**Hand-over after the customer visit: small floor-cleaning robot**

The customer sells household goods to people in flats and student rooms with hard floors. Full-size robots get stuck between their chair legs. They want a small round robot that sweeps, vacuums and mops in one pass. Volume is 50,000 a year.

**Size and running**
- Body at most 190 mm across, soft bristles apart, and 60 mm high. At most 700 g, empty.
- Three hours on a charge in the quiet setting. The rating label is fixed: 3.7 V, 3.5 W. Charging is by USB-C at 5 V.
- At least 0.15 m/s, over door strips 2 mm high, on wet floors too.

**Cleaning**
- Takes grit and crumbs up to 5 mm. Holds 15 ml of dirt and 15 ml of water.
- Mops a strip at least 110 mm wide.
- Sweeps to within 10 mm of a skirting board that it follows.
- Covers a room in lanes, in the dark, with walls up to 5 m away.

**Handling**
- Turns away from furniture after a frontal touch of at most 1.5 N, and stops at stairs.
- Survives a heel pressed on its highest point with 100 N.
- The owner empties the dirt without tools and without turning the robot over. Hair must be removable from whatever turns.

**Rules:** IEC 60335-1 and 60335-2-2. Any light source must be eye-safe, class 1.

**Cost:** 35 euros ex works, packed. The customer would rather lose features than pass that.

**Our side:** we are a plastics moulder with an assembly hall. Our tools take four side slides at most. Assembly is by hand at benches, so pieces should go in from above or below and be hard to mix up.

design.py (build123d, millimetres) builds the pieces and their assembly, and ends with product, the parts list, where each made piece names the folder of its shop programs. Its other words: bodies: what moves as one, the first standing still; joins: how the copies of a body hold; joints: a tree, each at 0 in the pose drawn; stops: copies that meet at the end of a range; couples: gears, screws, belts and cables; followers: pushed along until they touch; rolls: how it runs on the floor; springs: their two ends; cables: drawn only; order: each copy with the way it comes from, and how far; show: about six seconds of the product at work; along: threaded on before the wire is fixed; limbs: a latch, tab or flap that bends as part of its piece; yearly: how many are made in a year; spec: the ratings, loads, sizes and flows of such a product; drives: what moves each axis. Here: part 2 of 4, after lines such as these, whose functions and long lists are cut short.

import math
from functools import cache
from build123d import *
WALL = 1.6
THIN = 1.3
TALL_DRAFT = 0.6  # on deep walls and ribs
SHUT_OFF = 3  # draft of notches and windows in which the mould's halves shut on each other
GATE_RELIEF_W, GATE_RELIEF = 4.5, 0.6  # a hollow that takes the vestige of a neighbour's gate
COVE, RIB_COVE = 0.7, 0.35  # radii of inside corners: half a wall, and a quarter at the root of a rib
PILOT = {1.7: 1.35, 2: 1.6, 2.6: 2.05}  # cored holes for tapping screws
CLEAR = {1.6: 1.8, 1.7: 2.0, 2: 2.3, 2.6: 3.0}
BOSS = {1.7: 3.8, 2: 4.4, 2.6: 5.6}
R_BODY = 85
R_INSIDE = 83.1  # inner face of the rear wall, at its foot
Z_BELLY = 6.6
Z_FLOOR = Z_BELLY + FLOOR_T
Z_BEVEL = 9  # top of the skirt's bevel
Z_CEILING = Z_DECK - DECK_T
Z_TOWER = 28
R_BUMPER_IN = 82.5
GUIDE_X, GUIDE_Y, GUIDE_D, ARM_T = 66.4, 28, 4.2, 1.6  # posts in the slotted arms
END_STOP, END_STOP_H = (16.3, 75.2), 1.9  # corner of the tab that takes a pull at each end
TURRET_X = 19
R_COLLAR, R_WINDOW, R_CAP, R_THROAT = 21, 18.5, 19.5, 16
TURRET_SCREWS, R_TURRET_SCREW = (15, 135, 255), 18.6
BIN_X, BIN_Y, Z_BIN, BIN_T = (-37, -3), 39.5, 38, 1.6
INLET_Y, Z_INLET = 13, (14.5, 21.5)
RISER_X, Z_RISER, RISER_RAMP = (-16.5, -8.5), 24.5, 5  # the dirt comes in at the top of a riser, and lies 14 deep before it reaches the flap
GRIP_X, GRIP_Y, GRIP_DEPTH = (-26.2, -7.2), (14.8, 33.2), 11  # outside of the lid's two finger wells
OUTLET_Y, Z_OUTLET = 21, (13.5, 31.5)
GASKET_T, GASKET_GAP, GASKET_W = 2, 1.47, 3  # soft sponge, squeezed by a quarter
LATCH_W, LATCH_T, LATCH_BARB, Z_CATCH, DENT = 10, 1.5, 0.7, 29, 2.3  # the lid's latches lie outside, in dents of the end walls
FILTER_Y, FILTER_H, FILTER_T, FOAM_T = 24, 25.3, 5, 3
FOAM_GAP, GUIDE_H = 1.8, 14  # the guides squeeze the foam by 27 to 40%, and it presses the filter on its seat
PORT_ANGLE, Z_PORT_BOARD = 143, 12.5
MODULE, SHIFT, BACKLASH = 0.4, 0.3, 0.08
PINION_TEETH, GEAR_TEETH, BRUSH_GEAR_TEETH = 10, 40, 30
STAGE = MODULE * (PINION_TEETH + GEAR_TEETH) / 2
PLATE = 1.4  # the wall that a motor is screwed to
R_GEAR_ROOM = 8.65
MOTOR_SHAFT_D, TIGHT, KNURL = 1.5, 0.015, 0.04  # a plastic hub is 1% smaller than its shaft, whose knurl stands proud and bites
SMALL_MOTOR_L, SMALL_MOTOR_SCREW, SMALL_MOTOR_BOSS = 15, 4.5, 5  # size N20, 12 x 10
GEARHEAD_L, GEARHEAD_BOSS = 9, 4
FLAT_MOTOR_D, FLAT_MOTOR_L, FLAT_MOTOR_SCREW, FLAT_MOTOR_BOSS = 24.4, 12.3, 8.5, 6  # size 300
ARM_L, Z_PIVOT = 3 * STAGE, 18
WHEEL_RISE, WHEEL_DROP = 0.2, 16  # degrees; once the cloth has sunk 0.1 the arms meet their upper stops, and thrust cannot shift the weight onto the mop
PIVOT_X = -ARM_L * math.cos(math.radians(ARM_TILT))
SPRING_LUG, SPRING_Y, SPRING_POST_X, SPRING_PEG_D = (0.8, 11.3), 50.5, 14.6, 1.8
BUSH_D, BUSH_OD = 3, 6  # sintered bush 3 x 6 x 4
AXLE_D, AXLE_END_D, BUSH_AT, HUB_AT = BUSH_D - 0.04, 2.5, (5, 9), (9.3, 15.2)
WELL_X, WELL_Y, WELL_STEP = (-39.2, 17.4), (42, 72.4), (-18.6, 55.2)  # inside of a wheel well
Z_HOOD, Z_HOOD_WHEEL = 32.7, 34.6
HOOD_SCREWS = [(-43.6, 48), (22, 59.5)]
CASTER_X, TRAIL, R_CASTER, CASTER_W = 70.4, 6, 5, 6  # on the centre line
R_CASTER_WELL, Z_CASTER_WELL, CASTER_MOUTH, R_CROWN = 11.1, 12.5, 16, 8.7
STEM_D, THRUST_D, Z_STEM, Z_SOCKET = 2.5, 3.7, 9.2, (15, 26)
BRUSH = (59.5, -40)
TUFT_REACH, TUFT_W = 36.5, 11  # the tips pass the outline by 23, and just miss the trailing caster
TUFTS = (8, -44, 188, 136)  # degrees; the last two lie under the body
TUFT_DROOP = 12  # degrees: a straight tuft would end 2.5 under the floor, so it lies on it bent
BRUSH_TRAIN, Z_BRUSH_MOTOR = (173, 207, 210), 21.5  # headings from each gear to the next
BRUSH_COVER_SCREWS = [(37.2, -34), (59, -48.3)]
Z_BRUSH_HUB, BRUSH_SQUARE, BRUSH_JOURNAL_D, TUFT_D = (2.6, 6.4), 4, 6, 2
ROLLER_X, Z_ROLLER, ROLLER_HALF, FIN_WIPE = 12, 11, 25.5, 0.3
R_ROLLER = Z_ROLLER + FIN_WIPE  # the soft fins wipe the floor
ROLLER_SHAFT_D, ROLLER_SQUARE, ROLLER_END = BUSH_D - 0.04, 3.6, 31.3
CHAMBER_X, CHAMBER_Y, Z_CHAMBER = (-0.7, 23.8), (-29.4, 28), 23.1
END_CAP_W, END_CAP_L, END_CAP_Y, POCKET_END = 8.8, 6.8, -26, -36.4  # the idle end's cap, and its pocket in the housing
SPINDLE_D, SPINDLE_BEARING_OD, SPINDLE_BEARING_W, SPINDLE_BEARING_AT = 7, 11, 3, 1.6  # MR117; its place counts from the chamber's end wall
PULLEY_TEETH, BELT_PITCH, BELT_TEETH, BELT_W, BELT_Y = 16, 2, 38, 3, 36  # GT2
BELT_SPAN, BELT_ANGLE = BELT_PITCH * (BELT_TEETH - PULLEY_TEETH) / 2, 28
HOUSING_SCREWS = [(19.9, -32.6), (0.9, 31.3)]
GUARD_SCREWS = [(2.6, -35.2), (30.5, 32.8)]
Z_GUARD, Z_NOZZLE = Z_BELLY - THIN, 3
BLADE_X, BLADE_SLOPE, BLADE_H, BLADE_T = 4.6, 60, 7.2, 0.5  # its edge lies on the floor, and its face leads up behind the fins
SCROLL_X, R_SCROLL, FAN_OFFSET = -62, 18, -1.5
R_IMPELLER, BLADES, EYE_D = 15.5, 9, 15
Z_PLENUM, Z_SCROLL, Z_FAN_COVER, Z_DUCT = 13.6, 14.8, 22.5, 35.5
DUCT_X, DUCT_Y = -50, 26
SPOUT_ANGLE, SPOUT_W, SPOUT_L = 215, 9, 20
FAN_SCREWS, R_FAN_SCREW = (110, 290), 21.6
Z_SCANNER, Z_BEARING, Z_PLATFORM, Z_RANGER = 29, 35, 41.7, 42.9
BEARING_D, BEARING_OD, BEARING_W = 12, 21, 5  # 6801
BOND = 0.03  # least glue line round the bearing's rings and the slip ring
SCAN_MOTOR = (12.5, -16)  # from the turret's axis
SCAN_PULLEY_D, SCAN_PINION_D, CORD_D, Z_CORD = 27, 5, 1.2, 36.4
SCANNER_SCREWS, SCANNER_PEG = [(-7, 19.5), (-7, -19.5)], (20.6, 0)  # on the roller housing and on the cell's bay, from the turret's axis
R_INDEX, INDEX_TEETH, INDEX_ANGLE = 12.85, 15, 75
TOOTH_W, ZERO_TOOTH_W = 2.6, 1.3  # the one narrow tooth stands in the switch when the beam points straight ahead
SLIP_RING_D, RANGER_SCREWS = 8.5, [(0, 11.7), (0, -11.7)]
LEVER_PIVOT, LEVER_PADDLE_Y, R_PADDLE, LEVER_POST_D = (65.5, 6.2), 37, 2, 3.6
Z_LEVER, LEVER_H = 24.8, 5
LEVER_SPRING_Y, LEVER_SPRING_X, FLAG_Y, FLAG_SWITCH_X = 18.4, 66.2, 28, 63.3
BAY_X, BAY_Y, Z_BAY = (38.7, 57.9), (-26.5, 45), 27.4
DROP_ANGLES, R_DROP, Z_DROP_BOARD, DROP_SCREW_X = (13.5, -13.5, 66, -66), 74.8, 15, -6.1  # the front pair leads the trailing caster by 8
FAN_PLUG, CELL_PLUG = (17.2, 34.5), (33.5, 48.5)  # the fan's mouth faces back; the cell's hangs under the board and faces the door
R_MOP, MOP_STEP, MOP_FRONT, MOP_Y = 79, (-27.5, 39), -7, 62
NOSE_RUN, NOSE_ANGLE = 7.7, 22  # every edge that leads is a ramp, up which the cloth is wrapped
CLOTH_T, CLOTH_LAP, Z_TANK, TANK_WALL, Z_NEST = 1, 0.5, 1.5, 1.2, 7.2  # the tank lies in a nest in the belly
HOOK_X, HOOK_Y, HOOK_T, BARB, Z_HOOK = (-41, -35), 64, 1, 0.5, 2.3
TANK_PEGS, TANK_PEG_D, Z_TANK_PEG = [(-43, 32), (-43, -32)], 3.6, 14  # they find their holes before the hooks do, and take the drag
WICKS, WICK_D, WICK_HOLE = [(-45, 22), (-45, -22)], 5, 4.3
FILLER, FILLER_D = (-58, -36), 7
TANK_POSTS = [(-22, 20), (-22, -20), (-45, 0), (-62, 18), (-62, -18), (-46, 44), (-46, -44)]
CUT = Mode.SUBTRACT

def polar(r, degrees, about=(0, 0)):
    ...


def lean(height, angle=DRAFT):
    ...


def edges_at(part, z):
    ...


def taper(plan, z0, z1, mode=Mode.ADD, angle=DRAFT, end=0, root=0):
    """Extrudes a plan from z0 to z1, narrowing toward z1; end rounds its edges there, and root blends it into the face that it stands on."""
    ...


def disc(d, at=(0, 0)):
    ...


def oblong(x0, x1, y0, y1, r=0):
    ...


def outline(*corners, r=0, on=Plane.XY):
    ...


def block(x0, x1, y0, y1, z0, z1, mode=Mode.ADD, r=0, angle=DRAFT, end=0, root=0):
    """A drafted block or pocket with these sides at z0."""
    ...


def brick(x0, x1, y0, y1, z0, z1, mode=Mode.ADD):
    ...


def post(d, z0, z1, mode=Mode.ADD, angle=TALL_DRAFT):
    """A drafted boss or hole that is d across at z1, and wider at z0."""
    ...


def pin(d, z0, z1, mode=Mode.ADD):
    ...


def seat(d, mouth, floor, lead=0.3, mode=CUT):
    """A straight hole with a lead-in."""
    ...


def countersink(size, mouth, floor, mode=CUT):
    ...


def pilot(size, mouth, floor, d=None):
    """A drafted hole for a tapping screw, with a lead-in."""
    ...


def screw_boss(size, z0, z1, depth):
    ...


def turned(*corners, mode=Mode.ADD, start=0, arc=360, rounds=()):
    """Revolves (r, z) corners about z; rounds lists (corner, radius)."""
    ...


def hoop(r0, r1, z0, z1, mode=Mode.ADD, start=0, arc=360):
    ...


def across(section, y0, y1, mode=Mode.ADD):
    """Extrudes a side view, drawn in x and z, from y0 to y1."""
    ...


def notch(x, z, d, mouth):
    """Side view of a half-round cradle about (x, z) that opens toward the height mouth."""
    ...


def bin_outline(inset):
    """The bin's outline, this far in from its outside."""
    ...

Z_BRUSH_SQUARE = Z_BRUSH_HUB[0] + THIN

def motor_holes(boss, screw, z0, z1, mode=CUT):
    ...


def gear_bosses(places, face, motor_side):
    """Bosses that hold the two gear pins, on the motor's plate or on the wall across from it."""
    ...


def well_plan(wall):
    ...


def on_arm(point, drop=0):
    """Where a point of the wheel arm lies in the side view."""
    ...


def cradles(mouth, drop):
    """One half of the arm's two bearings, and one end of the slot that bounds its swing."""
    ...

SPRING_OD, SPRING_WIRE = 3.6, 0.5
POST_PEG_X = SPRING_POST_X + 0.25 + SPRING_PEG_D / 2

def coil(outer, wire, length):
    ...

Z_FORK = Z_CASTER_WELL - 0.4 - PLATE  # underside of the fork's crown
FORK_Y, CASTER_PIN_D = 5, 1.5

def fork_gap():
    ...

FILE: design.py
def make_caster_fork():
    top, thrust = Z_FORK + PLATE, Z_SOCKET[0]
    with BuildPart() as fork:
        with BuildSketch() as cheek:  # its ramp of 22 degrees lifts the nose over steps that are too high for the roller
            Polygon((-7, Z_FORK), (-7, 6.4), (TRAIL - 1.6, 1.8), (TRAIL + 2.2, 1.8), (TRAIL + 2.2, Z_FORK), align=None)
            fillet(cheek.vertices().group_by(Axis.Y)[0], 2)
            with Locations((TRAIL, R_CASTER)):
                Circle(CASTER_PIN_D / 2 - TIGHT, mode=CUT)
        across(cheek.sketch, -FORK_Y, FORK_Y)
        add(fork_gap(), mode=CUT)
        with BuildSketch() as crown:
            Circle(R_CROWN)
            add(oblong(0, TRAIL + 2.3, -FORK_Y - 0.1, FORK_Y + 0.1, 0.2))
        taper(crown.sketch, top, Z_FORK)
        post(2 * STEM_D, Z_FORK, Z_STEM)
        post(2 * STEM_D, top, thrust - 0.5)
        post(THRUST_D, thrust - 0.5, thrust)
        seat(STEM_D - 0.06, thrust, Z_STEM, 0.15)
    return fork.part


Z_STEM_HEAD = Z_SOCKET[1] + 0.2
STEM_PROFILE = [(0, Z_STEM), (STEM_D / 2 - 0.3, Z_STEM), (STEM_D / 2, Z_STEM + 0.4), (STEM_D / 2, Z_STEM_HEAD), (2.1, Z_STEM_HEAD), (2.1, Z_STEM_HEAD + 0.6), (1.8, Z_STEM_HEAD + 0.9), (0, Z_STEM_HEAD + 0.9)]


def make_caster_stem():
    with BuildPart() as stem:
        turned(*STEM_PROFILE)
    return stem.part


CASTER_PIN_PROFILE = [(0, -FORK_Y), (CASTER_PIN_D / 2 - 0.2, -FORK_Y), (CASTER_PIN_D / 2, 0.3 - FORK_Y), (CASTER_PIN_D / 2, FORK_Y), (1.3, FORK_Y), (1.3, FORK_Y + 0.4), (1.1, FORK_Y + 0.6), (0, FORK_Y + 0.6)]


def make_caster_pin():
    with BuildPart() as axle:
        turned(*CASTER_PIN_PROFILE)
    return axle.part


def make_caster_roller():
    half = CASTER_W / 2
    with BuildPart() as roller:
        turned((0, -half), (R_CASTER - 0.3, -half), (R_CASTER, 0), (R_CASTER - 0.3, half), (0, half), rounds=[((R_CASTER, -half), 0.8), ((R_CASTER, half), 0.8)])
        for s in (1, -1):
            turned((2, s * half), (3.5, s * half), (3.35, s * 0.8), (2.15, s * 0.8), mode=CUT)
        pin(CASTER_PIN_D + 0.2, -half, half, CUT)
    return roller.part


# ---------------------------------------------------------------- side brush

SECOND_GEAR = polar(MODULE * (PINION_TEETH + BRUSH_GEAR_TEETH) / 2 - 0.04, BRUSH_TRAIN[0], BRUSH)  # set closer, since the load opens the journal's play
FIRST_GEAR = polar(STAGE, BRUSH_TRAIN[1], SECOND_GEAR)
BRUSH_MOTOR = polar(STAGE, BRUSH_TRAIN[2], FIRST_GEAR)
Z_BRUSH_COVER = Z_BRUSH_MOTOR - PLATE
Z_TUFT = 4.05  # mouth of a tuft's hole
R_TUFT_ARM, TUFT_DEPTH = 10.5, 3.8


@cache
def gearbox_plan(wall, waist=0):
    rooms = [(BRUSH, 6.65), (SECOND_GEAR, R_GEAR_ROOM), (FIRST_GEAR, R_GEAR_ROOM), (BRUSH_MOTOR, FLAT_MOTOR_SCREW + 2.2)]
    with BuildSketch() as plan:
        for at, r in rooms:
            with Locations(at):
                Circle(r + wall)
        if waist:
            fillet(plan.vertices(), waist)
    return plan.sketch


def make_brush_cover():
    with BuildPart() as cover:
        extrude(Pos(0, 0, Z_BRUSH_COVER) * gearbox_plan(1.2), amount=PLATE, dir=(0, 0, 1))
        with Locations(*BRUSH_COVER_SCREWS):
            pin(BOSS[2] + 0.4, Z_BRUSH_COVER, Z_BRUSH_MOTOR)
            pin(CLEAR[2], Z_BRUSH_COVER, Z_BRUSH_MOTOR, CUT)
        with Locations(Location(BRUSH_MOTOR, BRUSH_TRAIN[2])):
            motor_holes(FLAT_MOTOR_BOSS, FLAT_MOTOR_SCREW, Z_BRUSH_COVER, Z_BRUSH_MOTOR)
            hoop(FLAT_MOTOR_SCREW + 1, FLAT_MOTOR_SCREW + 2.1, Z_BRUSH_COVER - 1.2, Z_BRUSH_COVER, start=-55, arc=110)  # tongues that locate it
        with Locations(Location(BRUSH, BRUSH_TRAIN[0])):
            hoop(5.4, 6.55, Z_BRUSH_COVER - 1.2, Z_BRUSH_COVER, start=120, arc=120)
        gear_bosses([FIRST_GEAR, SECOND_GEAR], Z_BRUSH_MOTOR, True)
    return cover.part


TUFT_HOLE = Location((R_TUFT_ARM, 0, Z_TUFT), (0, TUFT_DROOP - 90, 0))
TUFT_HOLES = [Rot(0, 0, angle) * TUFT_HOLE for angle in TUFTS]


def moulded_brush_hub():
    z0, z1 = Z_BRUSH_HUB
    with BuildPart() as hub:
        turned((0, z0), (5.6, z0), (6.5, z1), (0, z1), rounds=[((5.6, z0), 1)])
        for angle in TUFTS:
            with Locations(Rot(0, 0, angle)):
                block(4, R_TUFT_ARM + 1, -2, 2, z1, z0)
        with Locations(*TUFT_HOLES):  # each arm's end is square to its hole
            brick(-4, 4, -2.2, 2.2, 0, -3, CUT)
        half = BRUSH_SQUARE / 2 + 0.08
        block(-half, half, -half, half, z1, Z_BRUSH_SQUARE, CUT, r=0.3)
        countersink(2, z0, z1)
    return hub.part


def make_brush_hub():
    with BuildPart() as hub:
        add(moulded_brush_hub())
        with Locations(*TUFT_HOLES):
            turned((0, -1), (TUFT_D / 2, -1), (TUFT_D / 2, TUFT_DEPTH), (0, TUFT_DEPTH + 0.3 * TUFT_D), mode=CUT)
    return hub.part


def make_tuft():
    root, bend, strands, down = R_TUFT_ARM + 0.5, TUFT_REACH - 8, 7, polar(1, -TUFT_DROOP)
    with BuildPart() as tuft:
        with BuildSketch() as side:
            with BuildLine():
                Bezier((root, Z_TUFT + 1), (bend, Z_TUFT + 1 + (bend - root) * down[1] / down[0]), (TUFT_REACH + 1, 0.8))
                Bezier((root, Z_TUFT - 1.2), (root + (1.2 - Z_TUFT) * down[0] / down[1], 0), (bend, 0))
                Line((root, Z_TUFT + 1), (root, Z_TUFT - 1.2))
                Polyline((bend, 0), (TUFT_REACH + 1, 0), (TUFT_REACH + 1, 0.8))
            make_face()
        across(side.sketch, -TUFT_W, TUFT_W)
        with BuildSketch() as fan:
            Polygon((root - 1, -1.2), (21, -2.2), (TUFT_REACH, -TUFT_W / 2), (TUFT_REACH, TUFT_W / 2), (21, 2.2), (root - 1, 1.2), align=None)
            for k in range(1, strands):
                spread = k / strands - 0.5
                Polygon((21 + k % 2 * 2, 4.4 * spread), (TUFT_REACH + 1, (TUFT_W + 0.4) * spread - 0.3), (TUFT_REACH + 1, (TUFT_W + 0.4) * spread + 0.3), align=None, mode=CUT)
            Circle(TUFT_REACH, mode=Mode.INTERSECT)
        extrude(fan.sketch, amount=Z_BELLY, dir=(0, 0, 1), mode=Mode.INTERSECT)
        with Locations(TUFT_HOLE):
            pin(TUFT_D + 0.08, -1.2, TUFT_DEPTH)
    return tuft.part


# ---------------------------------------------------------------- roller, its drive, housing and guard

ROLLER_MOTOR = polar(BELT_SPAN, BELT_ANGLE, (ROLLER_X, Z_ROLLER))  # x and z
R_PITCH = PULLEY_TEETH * BELT_PITCH / (2 * math.pi)
R_ROLLER_BODY, FIN_SWEEP, FIN_T = 4.2, 2, 1.1
FIN_NOTCHES, FIN_NOTCH = (5, 13), (5, 3.5)  # let the air past the fins; those of the next fin lie elsewhere, so that the whole width is swept
SQUARE_L = 3


def make_roller_shaft():
    r, end = ROLLER_SHAFT_D / 2, ROLLER_END
    with BuildPart() as shaft:
        turned((0, -end), (r - 0.3, -end), (r, -end + 0.3), (r, end - SQUARE_L), (0, end - SQUARE_L))
        brick(-ROLLER_SQUARE / 2, ROLLER_SQUARE / 2, -ROLLER_SQUARE / 2, ROLLER_SQUARE / 2, end - SQUARE_L, end)
    return shaft.part


def make_roller():
    """Its axis is y; four fins of 40 Shore A in a V, whose ends lead, sweep the dirt to the middle."""
    end, t = ROLLER_HALF - 0.2, FIN_T / 2
    fin = outline((FIN_SWEEP - t, -end), (FIN_SWEEP + t, -end), (t - FIN_SWEEP, 0), (FIN_SWEEP + t, end), (FIN_SWEEP - t, end), (-FIN_SWEEP - t, 0))
    with BuildPart() as roller:
        with Locations(*[Rot(0, a, 0) for a in (0, 90, 180, 270)]):
            taper(fin, 2.8, R_ROLLER + 0.5, angle=1.3)
        with Locations(*[Rot(0, 90 * k, 0) * Pos(0, s * FIN_NOTCHES[k % 2]) for k in range(4) for s in (1, -1)]):
            block(-4, 4, -FIN_NOTCH[0] / 2 - 0.2, FIN_NOTCH[0] / 2 + 0.2, R_ROLLER + 1, R_ROLLER - FIN_NOTCH[1], CUT, angle=3)
        with Locations(Rot(90, 0, 0)):
            pin(2 * R_ROLLER, -ROLLER_HALF, ROLLER_HALF, Mode.INTERSECT)
            pin(2 * R_ROLLER_BODY, -ROLLER_HALF, ROLLER_HALF)
            pin(BUSH_OD - 0.3, ROLLER_HALF, ROLLER_HALF + 1.6)  # runs in the end cap's mouth, and keeps hair from the bush
            pin(ROLLER_SHAFT_D, -ROLLER_END, ROLLER_END, CUT)
    return roller.part


END_BUSH_AT = END_CAP_L - THIN - BUSH_AT[1] + BUSH_AT[0]


def make_end_cap():
    """Holds the bush of the roller's idle end, and pulls off for cleaning; z runs from its mouth to its floor."""
    half = END_CAP_W / 2
    with BuildPart() as cap:
        block(-half, half, -half, half, 0, END_CAP_L, r=2, angle=TALL_DRAFT, end=COVE)  # its rounded floor goes into the cove of its pocket
        seat(BUSH_OD + 0.4, 0, END_BUSH_AT - 0.2, 0.2)
        seat(BUSH_OD - 0.04, END_BUSH_AT - 0.2, END_CAP_L - THIN, 0.2)
    return cap.part


def pulley_teeth(z0, z1):
    r = R_PITCH - 0.25
    with BuildSketch() as plan:
        Circle(r)
        with PolarLocations(r, PULLEY_TEETH):
            SlotOverall(1.6, 1.28, mode=CUT)
    extrude(Pos(0, 0, z0) * plan.sketch, amount=z1 - z0, dir=(0, 0, 1))


TEETH_AT = (BELT_Y - CHAMBER_Y[1] - 2, BELT_Y - CHAMBER_Y[1] + 2)  # from the chamber's end wall


def make_spindle():
    z0, z1 = TEETH_AT
    with BuildPart() as spindle:
        shoulder = SPINDLE_BEARING_AT + SPINDLE_BEARING_W
        turned((0, 0.2), (SPINDLE_D / 2 - 0.15, 0.2), (SPINDLE_D / 2 + 0.02, SPINDLE_BEARING_AT), (SPINDLE_D / 2 + 0.02, shoulder), (4, shoulder), (4, z0 - 0.8), (0, z0 - 0.8))
        pin(11.4, z0 - 0.8, z0)
        pulley_teeth(z0, z1)
        half = ROLLER_SQUARE / 2 + 0.15
        block(-half, half, -half, half, 0.2, SQUARE_L + 0.6, CUT, r=0.25)
        post(4.6, z1, z0 - 0.8, CUT, 2)
    return spindle.part


def make_motor_pulley():
    z0, z1 = TEETH_AT
    with BuildPart() as pulley:
        post(5.4, z0, z0 - 2.4)
        pulley_teeth(z0, z1)
        pin(11.4, z1, z1 + 0.8)
        with BuildSketch(Plane.XY.offset(z0 - 2.4)):  # D shaft of 3, 2.5 over the flat
            Circle(1.47)
            with Locations((0, 1.98)):
                Rectangle(4, 2, mode=CUT)
        extrude(amount=z1 - z0 + 3.2, mode=CUT)
    return pulley.part


def vault(wall):
    (x0, x1), (y0, y1) = CHAMBER_X, CHAMBER_Y
    with BuildPart() as room:
        block(x0 - wall, x1 + wall, y0 - wall, y1 + wall, Z_FLOOR, Z_CHAMBER + wall)
        fillet(room.faces().sort_by(Axis.Z)[-1].edges().sort_by(Axis.X)[-1], R_ROLLER + 0.2 + wall)
        if not wall:
            fillet(room.edges().filter_by(lambda edge: edge.center().Z > Z_FLOOR + 0.1 and (edge.center().X < x0 + 1 or edge.length < (y1 - y0) / 2)), COVE)
    return room.part


@cache
def end_cap_pocket():
    """It is longer than the cap, so that the roller can be drawn out of its spindle; the guard's stop fills the rest."""
    half = END_CAP_W / 2 + 0.15
    with BuildPart() as pocket:
        block(ROLLER_X - half, ROLLER_X + half, POCKET_END, CHAMBER_Y[0] + 2, Z_FLOOR, Z_ROLLER + END_CAP_W / 2, r=1, angle=TALL_DRAFT, end=COVE)
    return pocket.part


BOSS_END = SPINDLE_BEARING_AT + SPINDLE_BEARING_W + 0.3  # of the boss round the spindle's bearing, from the chamber's end wall


def boss_side(play=0):
    """Side view of that boss, which hangs through the chassis."""
    r = SPINDLE_BEARING_OD / 2 + THIN + play
    half = r + lean(Z_ROLLER - Z_FLOOR, 2)
    with BuildSketch() as side:
        with BuildLine():
            foot = ThreePointArc((ROLLER_X - half, Z_FLOOR), (ROLLER_X, Z_ROLLER - r), (ROLLER_X + half, Z_FLOOR))
            Line(foot @ 0, foot @ 1)
        make_face()
        add(notch(ROLLER_X, Z_ROLLER, 2 * r, Z_FLOOR))
    return side.sketch


@cache
def spindle_bore():
    r, seat_r = SPINDLE_D / 2 + 0.2, SPINDLE_BEARING_OD / 2 - 0.02
    with BuildPart() as bore:
        with Locations(Location((ROLLER_X, CHAMBER_Y[1], Z_ROLLER), (-90, 0, 0))):
            turned((0, -0.3), (r, -0.3), (r, SPINDLE_BEARING_AT - 0.4), (seat_r - 0.6, SPINDLE_BEARING_AT - 0.4), (seat_r - 0.6, SPINDLE_BEARING_AT), (seat_r, SPINDLE_BEARING_AT),
                   (seat_r, BOSS_END - 0.3), (seat_r + 0.3, BOSS_END), (0, BOSS_END))
    return bore.part


def make_roller_housing():
    (x0, x1), (y0, y1), (mx, mz) = CHAMBER_X, CHAMBER_Y, ROLLER_MOTOR
    with BuildPart() as housing:
        add(vault(PLATE))
        across(outline((x1 - 1, Z_FLOOR), (mx + 5.1, Z_FLOOR), (mx + 5.6, Z_FLOOR + 0.5), (mx + 5.4, mz + 6.6), (x1 + 1.6, mz + 6.6), (x1 - 1, mz - 4)), y1, y1 + PLATE)  # the motor's plate
        with BuildPart(mode=CUT):  # its inner face is drafted beside the motor, and flat under it
            block(x1 - 3, mx - 5.4, y1 - 1, y1 + 0.25, mz + 7, Z_FLOOR - 1, angle=TALL_DRAFT)
            add(vault(PLATE), mode=CUT)
        across(boss_side(), y1, y1 + BOSS_END)
        block(x0, x1, y1 - 1, y1 + lean(Z_FLOOR - Z_NOZZLE), Z_NOZZLE, Z_FLOOR, CUT)
        block(ROLLER_X - END_CAP_W / 2 - 1.5, ROLLER_X + END_CAP_W / 2 + 1.5, POCKET_END - THIN, y0, Z_FLOOR, Z_ROLLER + END_CAP_W / 2 + PLATE, angle=TALL_DRAFT)
        with Locations(*[(TURRET_X + x, y) for x, y in SCANNER_SCREWS]):
            screw_boss(1.7, Z_CHAMBER + 0.5, Z_SCANNER, 4.4)
        with Locations(*HOUSING_SCREWS):
            post(BOSS[2], Z_FLOOR, Z_FLOOR + 6)
            pilot(2, Z_FLOOR, Z_FLOOR + 5)
        add(vault(0), mode=CUT)
        add([end_cap_pocket(), spindle_bore()], mode=CUT)
        brick(x0 - 2, x0 + 1, -INLET_Y, INLET_Y, *Z_INLET, CUT)
        with Locations(Location((mx, y1, mz), (-90, 0, 0))):
            motor_holes(GEARHEAD_BOSS, SMALL_MOTOR_SCREW, 0, PLATE)
    return housing.part


BLADE = Plane((BLADE_X, 0, 0), x_dir=(0, -1, 0), z_dir=(-math.sin(math.radians(BLADE_SLOPE)), 0, -math.cos(math.radians(BLADE_SLOPE)))).location * Pos(0, 0.3)  # y up its face, z back through it


def skid_side():
    x0, x1 = CHAMBER_X
    return outline((x0 - 1.3, Z_GUARD), (x0 + 0.5, Z_NOZZLE), (x1 - 2.8, Z_NOZZLE), (x1 + 2.2, Z_GUARD))


def make_roller_guard():
    """A U that is open ahead, so that all that passes under the belly reaches the fins."""
    (x0, x1), (y0, y1), (right, left) = CHAMBER_X, CHAMBER_Y, GUARD_SCREWS
    mouth, stop = ROLLER_HALF + 0.5, END_CAP_Y - END_CAP_L - 0.1
    with BuildPart() as guard:
        with BuildSketch(Plane.XY.offset(Z_GUARD)):
            add(oblong(x0 - 2.8, x1 + 2.8, y0 - 0.8, y1 - 0.2, 1))
            add(oblong(right[0] - 3.2, ROLLER_X + 5.4, right[1] - 3.2, y0 + 2, 2))
            add(outline((ROLLER_X + 7.6, mouth), (x1 + 2.8, mouth), (left[0] + 2.2, left[1] - 2.2), (left[0] - 2.2, left[1] - 1.4), (ROLLER_X + 7.6, left[1] - 1.4)))
            with Locations(left):
                Circle(3.2)
            with Locations(*GUARD_SCREWS):
                Circle(CLEAR[2] / 2, mode=CUT)
        extrude(amount=THIN)
        with BuildPart():  # a skid at each side, and the bar that carries the blade
            across(skid_side(), -mouth - 2, mouth + 2)
            block(x0 - 2, x1 + 3, -mouth - 1.7, mouth + 1.7, Z_GUARD, 0, Mode.INTERSECT)
        block(ROLLER_X - 3.2, ROLLER_X + 3.2, POCKET_END + 0.2, stop, Z_BELLY, Z_ROLLER + 1)  # stop behind the end cap
        with Locations((ROLLER_X, stop)):  # relief for the cap's gate
            post(4 * GATE_RELIEF, Z_ROLLER + 1, Z_ROLLER - 1.5, CUT)
        with BuildPart(mode=CUT):  # the mouth
            block(x0, x1 + 8, -mouth, mouth, Z_BELLY, 0)
            with Locations(BLADE):
                brick(-mouth - 1, mouth + 1, -5, 20, BLADE_T, 10, CUT)
    return guard.part


def die_cut(plan, thickness):
    with BuildPart() as sheet:
        extrude(plan, amount=thickness, dir=(0, 0, 1))
    return sheet.part


def make_blade():
    return die_cut(oblong(-ROLLER_HALF, ROLLER_HALF, 0, BLADE_H, 0.5), BLADE_T)


# ---------------------------------------------------------------- bin, filter and gaskets

Z_BIN_FLOOR = Z_FLOOR + BIN_T


def bin_face(front, z, inside=False):
    """x of the bin's front or rear wall at this height."""
    way = 1 if front else -1
    return BIN_X[front] - way * (lean(Z_BIN - z) + BIN_T * inside)


BIN_MIDDLE = sum(BIN_X) / 2
LEDGE_Y = BIN_Y - LATCH_T - 0.1 - lean(Z_BIN - Z_CATCH)  # edge of the ledge that a latch hooks under
BARB_Y = LEDGE_Y + 0.1 - LATCH_BARB
Z_BARB = Z_CATCH - 0.15


def bin_plan(inset):
    """The bin's mouth, this far in from its outside."""
    half = LATCH_W / 2 + 0.5 + inset
    with BuildSketch() as plan:
        add(bin_outline(inset))
        for s in (1, -1):
            add(oblong(BIN_MIDDLE - half, BIN_MIDDLE + half, s * (BIN_Y - DENT - inset), s * (BIN_Y + 2), inset / 2), mode=CUT)
        if inset < 2:  # the corners beside the dents
            fillet([v for v in plan.vertices() if abs(abs(v.X - BIN_MIDDLE) - half) < 0.01 and abs(v.Y) > BIN_Y - inset - 0.01], BIN_T + THIN - inset)
    return plan.sketch


@cache
def bin_room():
    with BuildPart() as room:
        taper(bin_plan(BIN_T), Z_BIN, Z_BIN_FLOOR, end=COVE)
    return room.part


@cache
def bin_inlet():
    """The way in through the front wall, as far as the riser."""
    half = (Z_INLET[1] - Z_INLET[0]) / 2
    with BuildPart() as inlet:
        with Locations(Location((BIN_X[1], 0, sum(Z_INLET) / 2), (0, -90, 0))):
            block(-half, half, -INLET_Y, INLET_Y, 0, BIN_X[1] - RISER_X[1] + 0.3, r=COVE, angle=TALL_DRAFT)
    return inlet.part


def riser(back, front, half):
    """The riser: a ramp turns the dirt up, and its underside is cored out."""
    with BuildPart() as shaft:
        block(back - THIN - 0.3, BIN_X[1] + 2, -half - THIN - 0.3, half + THIN + 0.3, Z_BIN_FLOOR, Z_RISER, r=1.2, root=COVE)
        brick(BIN_X[1] - 1, BIN_X[1] + 3, -BIN_Y, BIN_Y, Z_FLOOR, Z_BIN, CUT)
    with BuildPart() as way:
        block(back, front, -half, half, Z_RISER, Z_INLET[0] + 0.1, angle=TALL_DRAFT)
        across(outline((back, Z_INLET[0]), (back + RISER_RAMP, Z_INLET[0]), (back, Z_INLET[0] + RISER_RAMP)), -half, half, CUT)
    with BuildPart() as hollow:
        foot, top = Z_INLET[0] - BIN_T, Z_INLET[0] + RISER_RAMP
        block(back, bin_face(True, Z_FLOOR, True), -half, half, Z_FLOOR, top)
        across(outline((back + RISER_RAMP - 0.7, foot), (BIN_X[1], foot), (BIN_X[1], top + 1), (back - 1 - BIN_T - 0.7, top + 1)), -half, half, CUT)
        fillet(hollow.edges().filter_by(lambda edge: edge.center().Z > Z_FLOOR + 0.1), COVE)
    add(shaft.part)
    add([way.part, hollow.part, bin_inlet()], mode=CUT)


def make_bin():
    x0, half = BIN_X[0], LATCH_W / 2 + 0.5
    with BuildPart() as tub:
        taper(bin_outline(0), Z_BIN, Z_FLOOR)
        fillet(tub.faces().sort_by(Axis.Z)[0].edges(), COVE + BIN_T)
        add(bin_room(), mode=CUT)
        for s in (1, -1):  # dents, with the ledges for the latches
            block(BIN_MIDDLE - half - 0.5, BIN_MIDDLE + half + 0.5, s * (BIN_Y - DENT - lean(Z_BIN - Z_FLOOR)), s * (BIN_Y + 2), Z_FLOOR, Z_CATCH, CUT, r=1)
            block(BIN_MIDDLE - half, BIN_MIDDLE + half, s * LEDGE_Y, s * (BIN_Y + 1), Z_CATCH, Z_BIN, CUT, r=COVE)
        riser(*RISER_X, INLET_Y)
        pitch = (2 * OUTLET_Y + 1.5) / 3
        with Locations((0, -pitch), (0, 0), (0, pitch)):
            brick(x0 - 1, x0 + 3, 0.75 - pitch / 2, pitch / 2 - 0.75, *Z_OUTLET, CUT)
        front = bin_face(False, Z_BIN_FLOOR, True) + FILTER_T + FOAM_GAP
        for s in (1, -1):  # guides for the filter
            y = FILTER_Y + 0.15
            corners = [(x0 + 0.9, y), (front, y), (front, y - 2.5), (front + 1.5, y - 2.5), (front + 1.5, y + 1.5), (x0 + 0.9, y + 1.5)]
            taper(outline(*[(x, s * y) for x, y in corners]), Z_BIN_FLOOR, Z_BIN_FLOOR + GUIDE_H, angle=TALL_DRAFT)
    return tub.part


def latch_wide(corners, side):
    """Extrudes an end view, drawn in y and z, to the width of a latch, which narrows toward its tip."""
    half = LATCH_W / 2 + lean(PLATE, SHUT_OFF)
    with BuildPart() as bar:
        extrude(outline(*[(side * y, z) for y, z in corners], on=Plane.YZ.offset(BIN_MIDDLE)), amount=LATCH_W, both=True)
        block(BIN_MIDDLE - half, BIN_MIDDLE + half, 0, side * (BIN_Y + 1), Z_BIN + PLATE, Z_BARB - 3, Mode.INTERSECT, angle=SHUT_OFF)
    return bar.part


@cache
def barb_windows():
    """The room over each barb, which runs up through the lid."""
    top, inner, outer = Z_BIN + PLATE, BARB_Y - 0.3, LEDGE_Y + 0.1
    corners = [(inner, Z_BARB), (outer, Z_BARB), (outer + lean(top - Z_BARB), top), (inner - lean(top - Z_BARB, SHUT_OFF), top)]
    with BuildPart() as windows:
        for s in (1, -1):
            add(latch_wide(corners, s))
    return windows.part


def make_bin_lid():
    (x0, x1), (y0, y1), top, foot = GRIP_X, GRIP_Y, Z_BIN + PLATE, Z_BIN - 2.3
    with BuildPart() as lid:
        taper(bin_outline(0), Z_BIN, top)
        taper(bin_plan(BIN_T + 0.15), Z_BIN, foot)
        taper(bin_plan(BIN_T + 1.25), foot, Z_BIN, CUT, end=RIB_COVE)
        for s in (1, -1):
            corners = [(BARB_Y, Z_BIN), (BARB_Y, Z_BARB - 0.4), (LEDGE_Y + 0.5, Z_BARB - 2.4), (BIN_Y - 0.5, Z_BARB - 2.4), (BIN_Y, Z_BIN)]
            add(latch_wide(corners, s))  # latch; a fingernail under its tip frees it
            block(x0, x1, s * y0, s * y1, Z_BIN, top - GRIP_DEPTH - THIN, r=3.2, end=COVE + THIN, root=COVE)  # wells for thumb and finger, which pinch the bridge between them
        add(barb_windows(), mode=CUT)
        for s in (1, -1):
            block(x0 + 1.2, x1 - 1.2, s * (y0 + 1.2), s * (y1 - 1.2), top, top - GRIP_DEPTH, CUT, r=2, end=COVE)
    return lid.part


def make_filter_frame():
    with BuildPart() as frame:
        block(-FILTER_Y, FILTER_Y, 0, FILTER_H, COVE, FILTER_T, r=1.3)
        block(-FILTER_Y, FILTER_Y, 0, FILTER_H, COVE, 0, r=1.3, angle=45)  # the bevel clears the round in the bin's corner
        block(1.4 - FILTER_Y, FILTER_Y - 1.4, 1.4, FILTER_H - 1.4, FILTER_T, 1, CUT)
        block(-OUTLET_Y, OUTLET_Y, 3, FILTER_H - 3, 1, 0, CUT, r=1)
    return frame.part


def make_filter_paper():
    half, pleats = FILTER_Y - 1.5, 15
    ridge = [(-half + k * half / pleats, 1.6 + k % 2 * (FILTER_T - 1.8)) for k in range(2 * pleats + 1)]
    with BuildPart() as paper:
        across(outline(*ridge, *[(x, z - 0.6) for x, z in ridge[::-1]]), 1.5, FILTER_H - 1.5)
    return paper.part


def make_prefilter():
    return die_cut(oblong(-FILTER_Y, FILTER_Y, 0, FILTER_H, 1.3), FOAM_T)


def gasket(half, heights):
    high = heights[1] - heights[0]
    with BuildSketch() as plan:
        RectangleRounded(2 * half + 2 * GASKET_W, high + 2 * GASKET_W, 2)
        RectangleRounded(2 * half, high, 0.5, mode=CUT)
    return die_cut(plan.sketch, GASKET_T)


def make_inlet_gasket():
    return gasket(INLET_Y, Z_INLET)


def make_outlet_gasket():
    return gasket(OUTLET_Y, Z_OUTLET)


FLAP_ROOT, FLAP_L, FLAP_T, FLAP_Y = 3.2, 9.4, 0.25, INLET_Y + THIN  # glued strip ahead of the hinge line, and the free part over the riser, which 40 Pa bend open


def make_inlet_flap():
    return die_cut(oblong(-FLAP_Y, FLAP_Y, -FLAP_L, FLAP_ROOT, 1), FLAP_T)


# ---------------------------------------------------------------- fan

FAN = (SCROLL_X, FAN_OFFSET)
FAN_POSTS = [polar(R_FAN_SCREW, a, (SCROLL_X, 0)) for a in FAN_SCREWS]
Z_FAN_MOTOR = Z_FAN_COVER + PLATE
SPOUT = Location((SCROLL_X, 0), SPOUT_ANGLE)  # x out through the scroll's wall, y along the spout


def duct_face(z):
    return bin_face(False, z) - GASKET_GAP


@cache
def duct_room():
    """The plenum under the scroll, and the duct that leads down to it from the filter."""
    with BuildPart() as room:
        block(DUCT_X + THIN, duct_face(Z_FLOOR) - THIN, THIN - DUCT_Y, DUCT_Y - THIN, Z_FLOOR, Z_DUCT - THIN, r=1.5)
        with Locations((SCROLL_X, 0)):
            post(2 * (R_SCROLL + THIN), Z_PLENUM, Z_DUCT, CUT)
        fillet(edges_at(room, Z_DUCT - THIN), COVE)
        taper(disc(2 * R_SCROLL - 0.2, (SCROLL_X, 0)), Z_FLOOR, Z_PLENUM, angle=TALL_DRAFT, end=COVE)
    return room.part


def spout_hollow():
    with BuildPart() as hollow:
        with Locations(SPOUT):
            block(R_SCROLL - SPOUT_W, R_SCROLL - 0.3, 4, SPOUT_L - THIN, Z_FLOOR, Z_PLENUM)
        with Locations((SCROLL_X, 0)):
            post(2 * (R_SCROLL + THIN), Z_PLENUM, Z_FLOOR, CUT)
    return hollow.part

def make_fan_housing():
    inner = R_SCROLL - SPOUT_W
    with BuildPart() as housing:
        block(DUCT_X, duct_face(Z_FLOOR), -DUCT_Y, DUCT_Y, Z_FLOOR, Z_DUCT, r=2.8)
        with Locations((SCROLL_X, 0)):
            post(2 * (R_SCROLL + THIN) - 0.2, Z_FLOOR, Z_FAN_COVER)
        with Locations(SPOUT):
            block(inner - THIN, R_SCROLL + THIN - 0.3, 0.5, SPOUT_L, Z_FLOOR, Z_FAN_COVER, angle=TALL_DRAFT)
        with Locations(*FAN_POSTS):
            post(7, Z_FLOOR, Z_PLENUM + THIN)
            post(5, Z_PLENUM, Z_FAN_COVER)
        add(duct_room(), mode=CUT)
        add(spout_hollow(), mode=CUT)
        taper(disc(2 * R_SCROLL - 0.3 + 2 * lean(Z_DUCT - Z_SCROLL, TALL_DRAFT), (SCROLL_X, 0)), Z_DUCT, Z_SCROLL, CUT, TALL_DRAFT, end=COVE)
        with Locations(SPOUT):
            block(inner, R_SCROLL - 0.3, 0, SPOUT_L + 1, Z_FAN_COVER, Z_SCROLL, CUT, angle=TALL_DRAFT, end=COVE)
        with Locations(*FAN_POSTS):
            post(BOSS[2] + 0.2, Z_FLOOR, Z_PLENUM, CUT)  # fits over the chassis's boss
            post(CLEAR[2], Z_FAN_COVER, Z_PLENUM, CUT)
        with Locations(FAN):
            post(EYE_D, Z_PLENUM, Z_SCROLL, CUT, 15)
        brick(duct_face(Z_DUCT) - THIN - 0.3, 0, -OUTLET_Y, OUTLET_Y, *Z_OUTLET, CUT)
    return housing.part


def make_fan_cover():
    with BuildPart() as cover:
        with BuildSketch(Plane.XY.offset(Z_FAN_COVER)):
            with Locations((SCROLL_X, 0)):
                Circle(R_SCROLL + THIN - 0.1)
            with Locations(SPOUT):
                add(oblong(R_SCROLL - SPOUT_W - THIN, R_SCROLL + THIN - 0.4, 0, SPOUT_L))
            with Locations(*FAN_POSTS):
                Circle(2.6)
                Circle(CLEAR[2] / 2, mode=CUT)
            with BuildSketch(mode=CUT):  # clears the duct
                add(oblong(DUCT_X + 0.1, 0, -DUCT_Y, DUCT_Y))
                with Locations((SCROLL_X, 0)):
                    Circle(R_SCROLL - 0.2, mode=CUT)
        extrude(amount=PLATE)
        with Locations(FAN):
            motor_holes(FLAT_MOTOR_BOSS, FLAT_MOTOR_SCREW, Z_FAN_COVER, Z_FAN_MOTOR)
        with Locations((SCROLL_X, 0)):  # spigot in the scroll
            hoop(R_SCROLL - 1.4, R_SCROLL - 0.25, Z_FAN_COVER - 1, Z_FAN_COVER, start=SPOUT_ANGLE + 70, arc=280)
    return cover.part


Z_IMPELLER = (Z_SCROLL + 0.6, Z_FAN_COVER - 1.6)


def make_impeller():
    z0, z1 = Z_IMPELLER
    with BuildSketch() as blade:  # curved backward
        with BuildLine(mode=Mode.PRIVATE) as middle:
            ThreePointArc(polar(EYE_D / 2, 0), polar(11.4, -19), polar(R_IMPELLER - 0.7, -42))
        SlotArc(middle.edge(), 1.1)
    with BuildPart() as impeller:
        turned((0, z0 + 0.5), (1.9, z0 + 0.5), (2.6, z1 - 1.1), (R_IMPELLER, z1 - 1.1), (R_IMPELLER, z1), (0, z1))
        with PolarLocations(0, BLADES):
            taper(blade.sketch, z1 - 1.1, z0, angle=TALL_DRAFT)
        seat(MOTOR_SHAFT_D - TIGHT, z1, z0)
    return impeller.part


# ---------------------------------------------------------------- mop

Z_TANK_FLOOR, Z_TANK_TOP = Z_TANK + TANK_WALL, Z_NEST - TANK_WALL
Z_HOOK_CREST = Z_FLOOR + BARB + 0.3
NOSES = (MOP_FRONT, MOP_STEP[0])


@cache
def mop_parts(inset=0):
    """The tongue between the wheels, and the wide part behind them."""
    with BuildSketch() as wide:
        Circle(R_MOP - inset)
        add(oblong(-R_BODY, MOP_STEP[0] - inset, inset - MOP_Y, MOP_Y - inset), mode=Mode.INTERSECT)
        corners = wide.vertices().filter_by(lambda v: abs(v.Y) > 1)
        fillet(corners if inset > 0 else corners.group_by(Axis.X)[-1], max(3 - inset, 0.5))
    return oblong(2 * MOP_STEP[0], MOP_FRONT - inset, inset - MOP_STEP[1], MOP_STEP[1] - inset, max(3 - inset, 0.5)), wide.sketch


def mop_plan(inset=0):
    with BuildSketch() as plan:
        add(mop_parts(inset))
    return plan.sketch


def tank_body(inset, floor):
    """The tank's outside, or the room in it, with a ramp under each leading edge."""
    bodies = []
    for plan, nose in zip(mop_parts(inset), NOSES):
        foot = nose - NOSE_RUN - lean(inset, NOSE_ANGLE / 2)
        with BuildPart() as body:
            taper(plan, Z_TANK_TOP, floor, end=inset / 2)
            across(outline((foot, floor), (0, floor), (0, floor + lean(foot, NOSE_ANGLE))), -R_MOP, R_MOP, CUT)
        bodies.append(body.part)
    return bodies


def make_tank():
    with BuildPart() as tank:
        add(tank_body(0, Z_TANK))
        add(tank_body(TANK_WALL, Z_TANK_FLOOR), mode=CUT)
        with Locations(*TANK_POSTS):
            post(2, Z_TANK_FLOOR, Z_TANK_TOP)
        with Locations(*WICKS):
            seat(WICK_HOLE, Z_TANK, Z_TANK_FLOOR)
        y, catch, root = HOOK_Y + HOOK_T, Z_FLOOR, Z_HOOK + TANK_WALL
        for s in (1, -1):  # hooks that snap through the chassis; their barbs of 55 degrees let go at about 15 N each
            corners = [(MOP_Y - 0.6, Z_HOOK), (y, Z_HOOK), (y, catch), (y + BARB, catch + lean(BARB, 35)), (y + BARB, Z_HOOK_CREST), (y - 0.2, catch + 2.1), (HOOK_Y + 0.12, catch + 2.1), (HOOK_Y, root),
                       (MOP_Y + 0.15, root), (MOP_Y + 0.1, Z_TANK_TOP), (MOP_Y - 0.6, Z_TANK_TOP)]
            extrude(outline(*[(s * y, z) for y, z in corners], on=Plane.YZ.offset(HOOK_X[0])), amount=HOOK_X[1] - HOOK_X[0], dir=(1, 0, 0))
    return tank.part


def make_tank_cover():
    with BuildPart() as cover:
        taper(mop_plan(), Z_TANK_TOP, Z_NEST)
        extrude(Pos(0, 0, Z_TANK_TOP) * mop_plan(TANK_WALL + 0.1), amount=0.5, dir=(0, 0, -1))  # tongue that locates it for welding; the ridge that the weld melts away is left off
        extrude(Pos(0, 0, Z_TANK_TOP) * mop_plan(TANK_WALL + 1.2), amount=0.5, dir=(0, 0, -1), mode=CUT)
        with Locations(FILLER):
            seat(FILLER_D, Z_NEST, Z_TANK_TOP)
        with Locations((FILLER[0], -FILLER[1])):
            seat(1, Z_NEST, Z_TANK_TOP)  # vent
        with Locations(*TANK_PEGS):
            post(TANK_PEG_D, Z_NEST, Z_FLOOR + 2)
            post(1.2, Z_FLOOR + 2, Z_TANK_PEG, angle=19)
            post(1.3, Z_TANK_TOP, Z_FLOOR + 1, CUT)
    return cover.part


def make_tank_plug():
    r = FILLER_D / 2
    with BuildPart() as plug:
        turned((0, Z_TANK_TOP), (r - 1.5, Z_TANK_TOP), (r - 1.3, Z_TANK_TOP - 1.6), (r - 0.3, Z_TANK_TOP - 1.6), (r + 0.45, Z_TANK_TOP - 0.6), (r + 0.3, Z_TANK_TOP), (r + 0.3, Z_NEST), (r + 1.8, Z_NEST), (r + 1.7, Z_NEST + 1.2), (0, Z_NEST + 1.2))
        block(-4, 4, -1, 1, Z_NEST + 1.2, Z_NEST + 9.2, r=0.6)  # tab for two fingers
    return plug.part


WICK_H = 5  # the cover backs it, and holds it down on the cloth


def make_wick():
    with BuildSketch() as plan:
        Circle(WICK_D / 2)
    return die_cut(plan.sketch, WICK_H)


CLOTH_BEND_R, CLOTH_WRAP, CLOTH_SLIT = 2, 7.4, 4
CLOTH_TONGUES = [(MOP_FRONT, -MOP_STEP[1], MOP_STEP[1]), *[(MOP_STEP[0], *sorted((s * (MOP_STEP[1] + CLOTH_SLIT), s * MOP_Y))) for s in (1, -1)]]  # nose, and from side to side


def cloth_bend(nose):
    """x at which the cloth leaves the floor for this nose."""
    return nose - NOSE_RUN - lean(CLOTH_BEND_R + CLOTH_T - Z_TANK, NOSE_ANGLE / 2)


def cloth_plan():
    """What lies flat on the floor."""
    with BuildSketch() as plan:
        Circle(R_MOP + CLOTH_LAP)
        add(oblong(-R_BODY, cloth_bend(MOP_STEP[0]), -MOP_Y, MOP_Y), mode=Mode.INTERSECT)
        add(oblong(2 * MOP_STEP[0], cloth_bend(MOP_FRONT), -MOP_STEP[1], MOP_STEP[1]))
    return plan.sketch


def make_cloth():
    with BuildPart() as cloth:
        extrude(cloth_plan(), amount=CLOTH_T, dir=(0, 0, 1))
        for nose, y0, y1 in CLOTH_TONGUES:
            centre = (cloth_bend(nose), CLOTH_T + CLOTH_BEND_R)
            with BuildSketch(mode=Mode.PRIVATE) as side:
                with BuildLine():
                    inner, outer = (CenterArc(centre, r, -90, NOSE_ANGLE) for r in (CLOTH_BEND_R, CLOTH_BEND_R + CLOTH_T))
                    Polyline(inner @ 1, inner @ 1 + (inner % 1) * CLOTH_WRAP, outer @ 1 + (outer % 1) * CLOTH_WRAP, outer @ 1)
                    Line(inner @ 0, outer @ 0)
                make_face()
            across(side.sketch, y0, y1)
    return cloth.part


# ---------------------------------------------------------------- scanner, about the turret's axis

Z_SCANNER_TOP = Z_SCANNER + PLATE
TURRET_POSTS = [polar(R_TURRET_SCREW, a) for a in TURRET_SCREWS]
Z_SLIP_RING = (Z_SCANNER - 0.4, Z_SCANNER + 9.6)
Z_INDEX = Z_SCANNER_TOP + 1.9  # foot of the rotor's teeth


def make_scanner_base():
    with BuildPart() as base:
        with BuildSketch(Plane.XY.offset(Z_SCANNER)):
            Circle(R_THROAT + 1)
            with Locations(SCAN_MOTOR):
                Circle(7.2)
            for x, y in (*SCANNER_SCREWS, SCANNER_PEG):  # ears
                SlotCenterPoint((x / 2, y / 2), (x, y), 4.9)
            with Locations(*SCANNER_SCREWS):
                Circle(CLEAR[1.7] / 2, mode=CUT)
            with Locations(SCANNER_PEG):
                SlotOverall(2.7, 2.15, mode=CUT)
        extrude(amount=PLATE)
        r, bore, shoulder = BEARING_D / 2 - BOND, SLIP_RING_D / 2 + BOND, Z_SLIP_RING[1]
        turned((0, Z_SCANNER_TOP), (r + 1.2, Z_SCANNER_TOP), (r + 1.1, Z_BEARING), (r, Z_BEARING), (r - lean(BEARING_W - 0.6, 0.55), Z_BEARING + BEARING_W - 0.6), (r - 0.3, Z_BEARING + BEARING_W - 0.2), (0, Z_BEARING + BEARING_W - 0.2))
        turned((0, Z_SCANNER), (bore + 0.7, Z_SCANNER), (bore + 0.5, Z_BEARING - 1), (bore + lean(shoulder - Z_BEARING, 0.55), Z_BEARING), (bore, shoulder), (2.8, shoulder), (2.7, Z_PLATFORM), (0, Z_PLATFORM), mode=CUT)
        with Locations(SCAN_MOTOR):
            motor_holes(SMALL_MOTOR_BOSS, SMALL_MOTOR_SCREW, Z_SCANNER, Z_SCANNER_TOP)
        with Locations(Location(polar(R_INDEX, INDEX_ANGLE), INDEX_ANGLE)):  # the index switch's leads pass here
            block(-1.8, 1.8, -1.2, 1.2, Z_SCANNER_TOP, Z_SCANNER, CUT, r=0.5)
    return base.part


def cord_groove(d):
    """The groove for the round belt, whose middle runs on this diameter."""
    with Locations((0, 0, Z_CORD)):
        Torus(d / 2, CORD_D / 2 + 0.02, mode=CUT)
    turned((d / 2 - 0.15, Z_CORD - 0.6), (d / 2 + 1.5, Z_CORD - 1.05), (d / 2 + 1.5, Z_CORD + 1.05), (d / 2 - 0.15, Z_CORD + 0.6), mode=CUT)


def make_scanner_rotor():
    r, bore, top = SCAN_PULLEY_D / 2 + 0.7, BEARING_OD / 2 + BOND + lean(BEARING_W, 0.5), Z_BEARING + BEARING_W
    with BuildPart() as rotor:
        turned((bore + 0.3, Z_BEARING - 0.2), (r, Z_BEARING - 0.2), (r, Z_CORD + 1.6), (r - 0.6, Z_CORD + 2.2), (r - 0.7, Z_PLATFORM), (0, Z_PLATFORM), (0, top + 0.4), (bore - 0.9, top + 0.4), (bore - 0.8, top), (bore - lean(BEARING_W, 0.5), top), (bore, Z_BEARING + 0.2))
        cord_groove(SCAN_PULLEY_D)
        for k in range(INDEX_TEETH):  # their leading edges are evenly spaced
            with Locations(Rot(0, 0, INDEX_ANGLE + 360 * k / INDEX_TEETH) * Pos(R_INDEX, ZERO_TOOTH_W / 2)):
                block(-0.55, 0.55, -(TOOTH_W if k else ZERO_TOOTH_W), 0, Z_BEARING - 0.2, Z_INDEX)
        with Locations(*RANGER_SCREWS):
            post(3.4, Z_PLATFORM, Z_RANGER)
            pin(PILOT[1.7], Z_RANGER, top - 1.1, CUT)
        seat(4 + 2 * BOND, top + 0.4, Z_PLATFORM)  # the slip ring's turning end
    return rotor.part


def make_scanner_pulley():
    with BuildPart() as pulley:
        pin(SCAN_PINION_D + 1.4, Z_CORD - 1.5, Z_CORD + 1.4)
        post(4, Z_CORD - 1.5, Z_CORD - 3)
        cord_groove(SCAN_PINION_D)
        seat(MOTOR_SHAFT_D - TIGHT, Z_CORD - 3, Z_CORD + 1.4)
    return pulley.part


# ---------------------------------------------------------------- bumper levers

PADDLE = (math.sqrt((R_BUMPER_IN - R_PADDLE) ** 2 - LEVER_PADDLE_Y ** 2) - LEVER_PIVOT[0], LEVER_PADDLE_Y - LEVER_PIVOT[1])
BAY_FRONT = BAY_X[1] + THIN - lean(Z_LEVER - Z_BELLY, TALL_DRAFT)  # where the levers' springs bear
LEVER_SPRING_OD, LEVER_SPRING_WIRE, LEVER_SPRING_L = 3.6, 0.3, round(LEVER_SPRING_X - BAY_FRONT, 1)


def make_lever():
    """The left one, about its pivot; turned over, it is the right one."""
    spring = (LEVER_SPRING_X - LEVER_PIVOT[0], LEVER_SPRING_Y - LEVER_PIVOT[1])
    flag = (FLAG_SWITCH_X + 1.15 - LEVER_PIVOT[0], FLAG_Y - LEVER_PIVOT[1])
    with BuildPart() as lever:
        with BuildSketch():
            Circle(3.3)
            SlotCenterPoint((PADDLE[0] / 2, PADDLE[1] / 2), PADDLE, 2.4)
            with Locations(PADDLE):
                Circle(R_PADDLE)
            add(oblong(spring[0], spring[0] + 1.8, spring[1] - 2.3, spring[1] + 2.3))
            add(oblong(flag[0], flag[0] + 5.2, flag[1] - 0.6, flag[1] + 0.6))
            Circle(LEVER_POST_D / 2 + 0.15, mode=CUT)
        extrude(amount=LEVER_H / 2, both=True)
        with Locations(Location((*spring, 0), (0, -90, 0))):
            post(2.4, 0, 2.2, angle=5)
    return lever.part


def make_lever_spring():
    return coil(LEVER_SPRING_OD, LEVER_SPRING_WIRE, LEVER_SPRING_L)


# ---------------------------------------------------------------- chassis and battery door

R_FRONT, R_REAR = 79.8, R_INSIDE - 0.3
DROPS = [Location(polar(R_DROP, a), a) for a in DROP_ANGLES]
PORT = Rot(0, 0, PORT_ANGLE)
Z_TOWER_SCREW = Z_TOWER - 1 - WALL
Z_LEVER_POST = Z_LEVER + LEVER_H / 2 + 0.2
Z_GUIDE = Z_BEVEL + ARM_T + 0.2
Z_DOOR_BOSS = Z_FLOOR + 4.6
CHASSIS_GATE_X, DOOR_GATE = 0.4 - R_REAR, (BAY_X[1] + 0.3, 10)


def standing(plan, top, angle=TALL_DRAFT):
    """A wall or tower on the chassis's floor; the round at its root ends at the floor's edge."""
    taper(plan, Z_FLOOR, top, angle=angle)
    with BuildPart() as foot:
        taper(plan, Z_FLOOR, Z_FLOOR + 1, angle=angle, root=COVE)
        pin(2 * (R_FRONT - 0.1 if plan.bounding_box().center().X > 0 else R_REAR - 0.5), Z_BELLY, top, Mode.INTERSECT)
    add(foot.part)


@cache
def well_room():
    """The inside of the left well, which is open below but for a floor behind the arm's pivot."""
    with BuildPart() as room:
        taper(well_plan(0), Z_PIVOT, Z_FLOOR, angle=TALL_DRAFT, end=COVE)
        with BuildPart():
            taper(well_plan(0), Z_PIVOT, Z_BELLY, angle=TALL_DRAFT)
            block(PIVOT_X - 0.7, R_BODY, 0, R_BODY, Z_PIVOT, Z_BELLY, Mode.INTERSECT)
        block(SPRING_POST_X - 0.1, WELL_X[1] + 0.5, SPRING_Y - 3.7, SPRING_Y + 3.7, Z_BELLY, Z_PIVOT, CUT, angle=TALL_DRAFT)  # foot of the spring's post
    return room.part


def side_wall():
    """The wall behind the gap at the bumper's left end, with the rib that ties it to the well."""
    x0, x1, y0, y1 = -9, 7, 79.7, 81.4
    with BuildSketch() as tee:
        add([oblong(x0, x1, y0, y1), oblong(-4.7, -3.3, WELL_Y[1] + 0.7, y1)])
        fillet(tee.vertices().group_by(Axis.Y)[1].sort_by(Axis.X)[1:3], 2 * COVE)
    with BuildPart() as wall:
        taper(tee.sketch, Z_FLOOR, Z_PIVOT - 1, angle=TALL_DRAFT, root=COVE)
        block(x0, x1, WELL_Y[1] + 0.5, y1, Z_FLOOR, Z_PIVOT, Mode.INTERSECT, angle=TALL_DRAFT)
        block(x0, x1, y0, y1, Z_FLOOR, Z_CEILING - 0.3, angle=TALL_DRAFT)
    return wall.part


def wheel_well():
    """The left one, with the hood's bosses, the spring's post, and the stop and the wall for the bumper's end."""
    z = on_arm(SPRING_LUG)[1]
    with BuildPart() as well:
        standing(well_plan(1.5), Z_PIVOT)
        for x, y in HOOD_SCREWS:
            with Locations((x, y)):
                post(BOSS[2], Z_FLOOR, Z_PIVOT)
                block(0, -math.copysign(3.8, x), -0.6, 0.6, Z_FLOOR, Z_PIVOT - 1, angle=TALL_DRAFT)
                pilot(2, Z_PIVOT, Z_PIVOT - 7.4)
        add(cradles(Z_PIVOT + 1, WHEEL_DROP), mode=CUT)
        block(SPRING_POST_X + 0.1, WELL_X[1] - 0.25, SPRING_Y - 3.5, SPRING_Y + 3.5, Z_PIVOT, z - SPRING_WIRE / 2, angle=TALL_DRAFT)
        with Locations((POST_PEG_X, SPRING_Y)):
            pin(SPRING_PEG_D, z - SPRING_WIRE / 2, Z_HOOD - THIN - 0.25)  # the spring's hook drops over this peg, and the hood keeps it there
        block(END_STOP[0], END_STOP[0] + 2.4, WELL_Y[1] + 0.7, END_STOP[1] + 2.3, Z_FLOOR, Z_BEVEL + END_STOP_H)
        add(side_wall())
    return well.part


@cache
def socket_window():
    """The cell's socket hangs down through the roof of the plug's bay."""
    with BuildPart() as window:
        with Locations(CELL_PLUG):
            block(-XH[0] / 2 - 0.5, XH[0] / 2 + 0.5, -XH[1] / 2 - 0.5, XH[1] / 2 + 0.5, Z_BAY + THIN, Z_BAY, r=0.5, angle=3)
    return window.part


@cache
def caster_mouth():
    """Where the caster's well is open ahead."""
    with BuildPart() as mouth:
        block(CASTER_X + 5, R_BODY, -CASTER_MOUTH / 2, CASTER_MOUTH / 2, Z_BELLY, Z_CASTER_WELL, angle=SHUT_OFF)
    return mouth.part
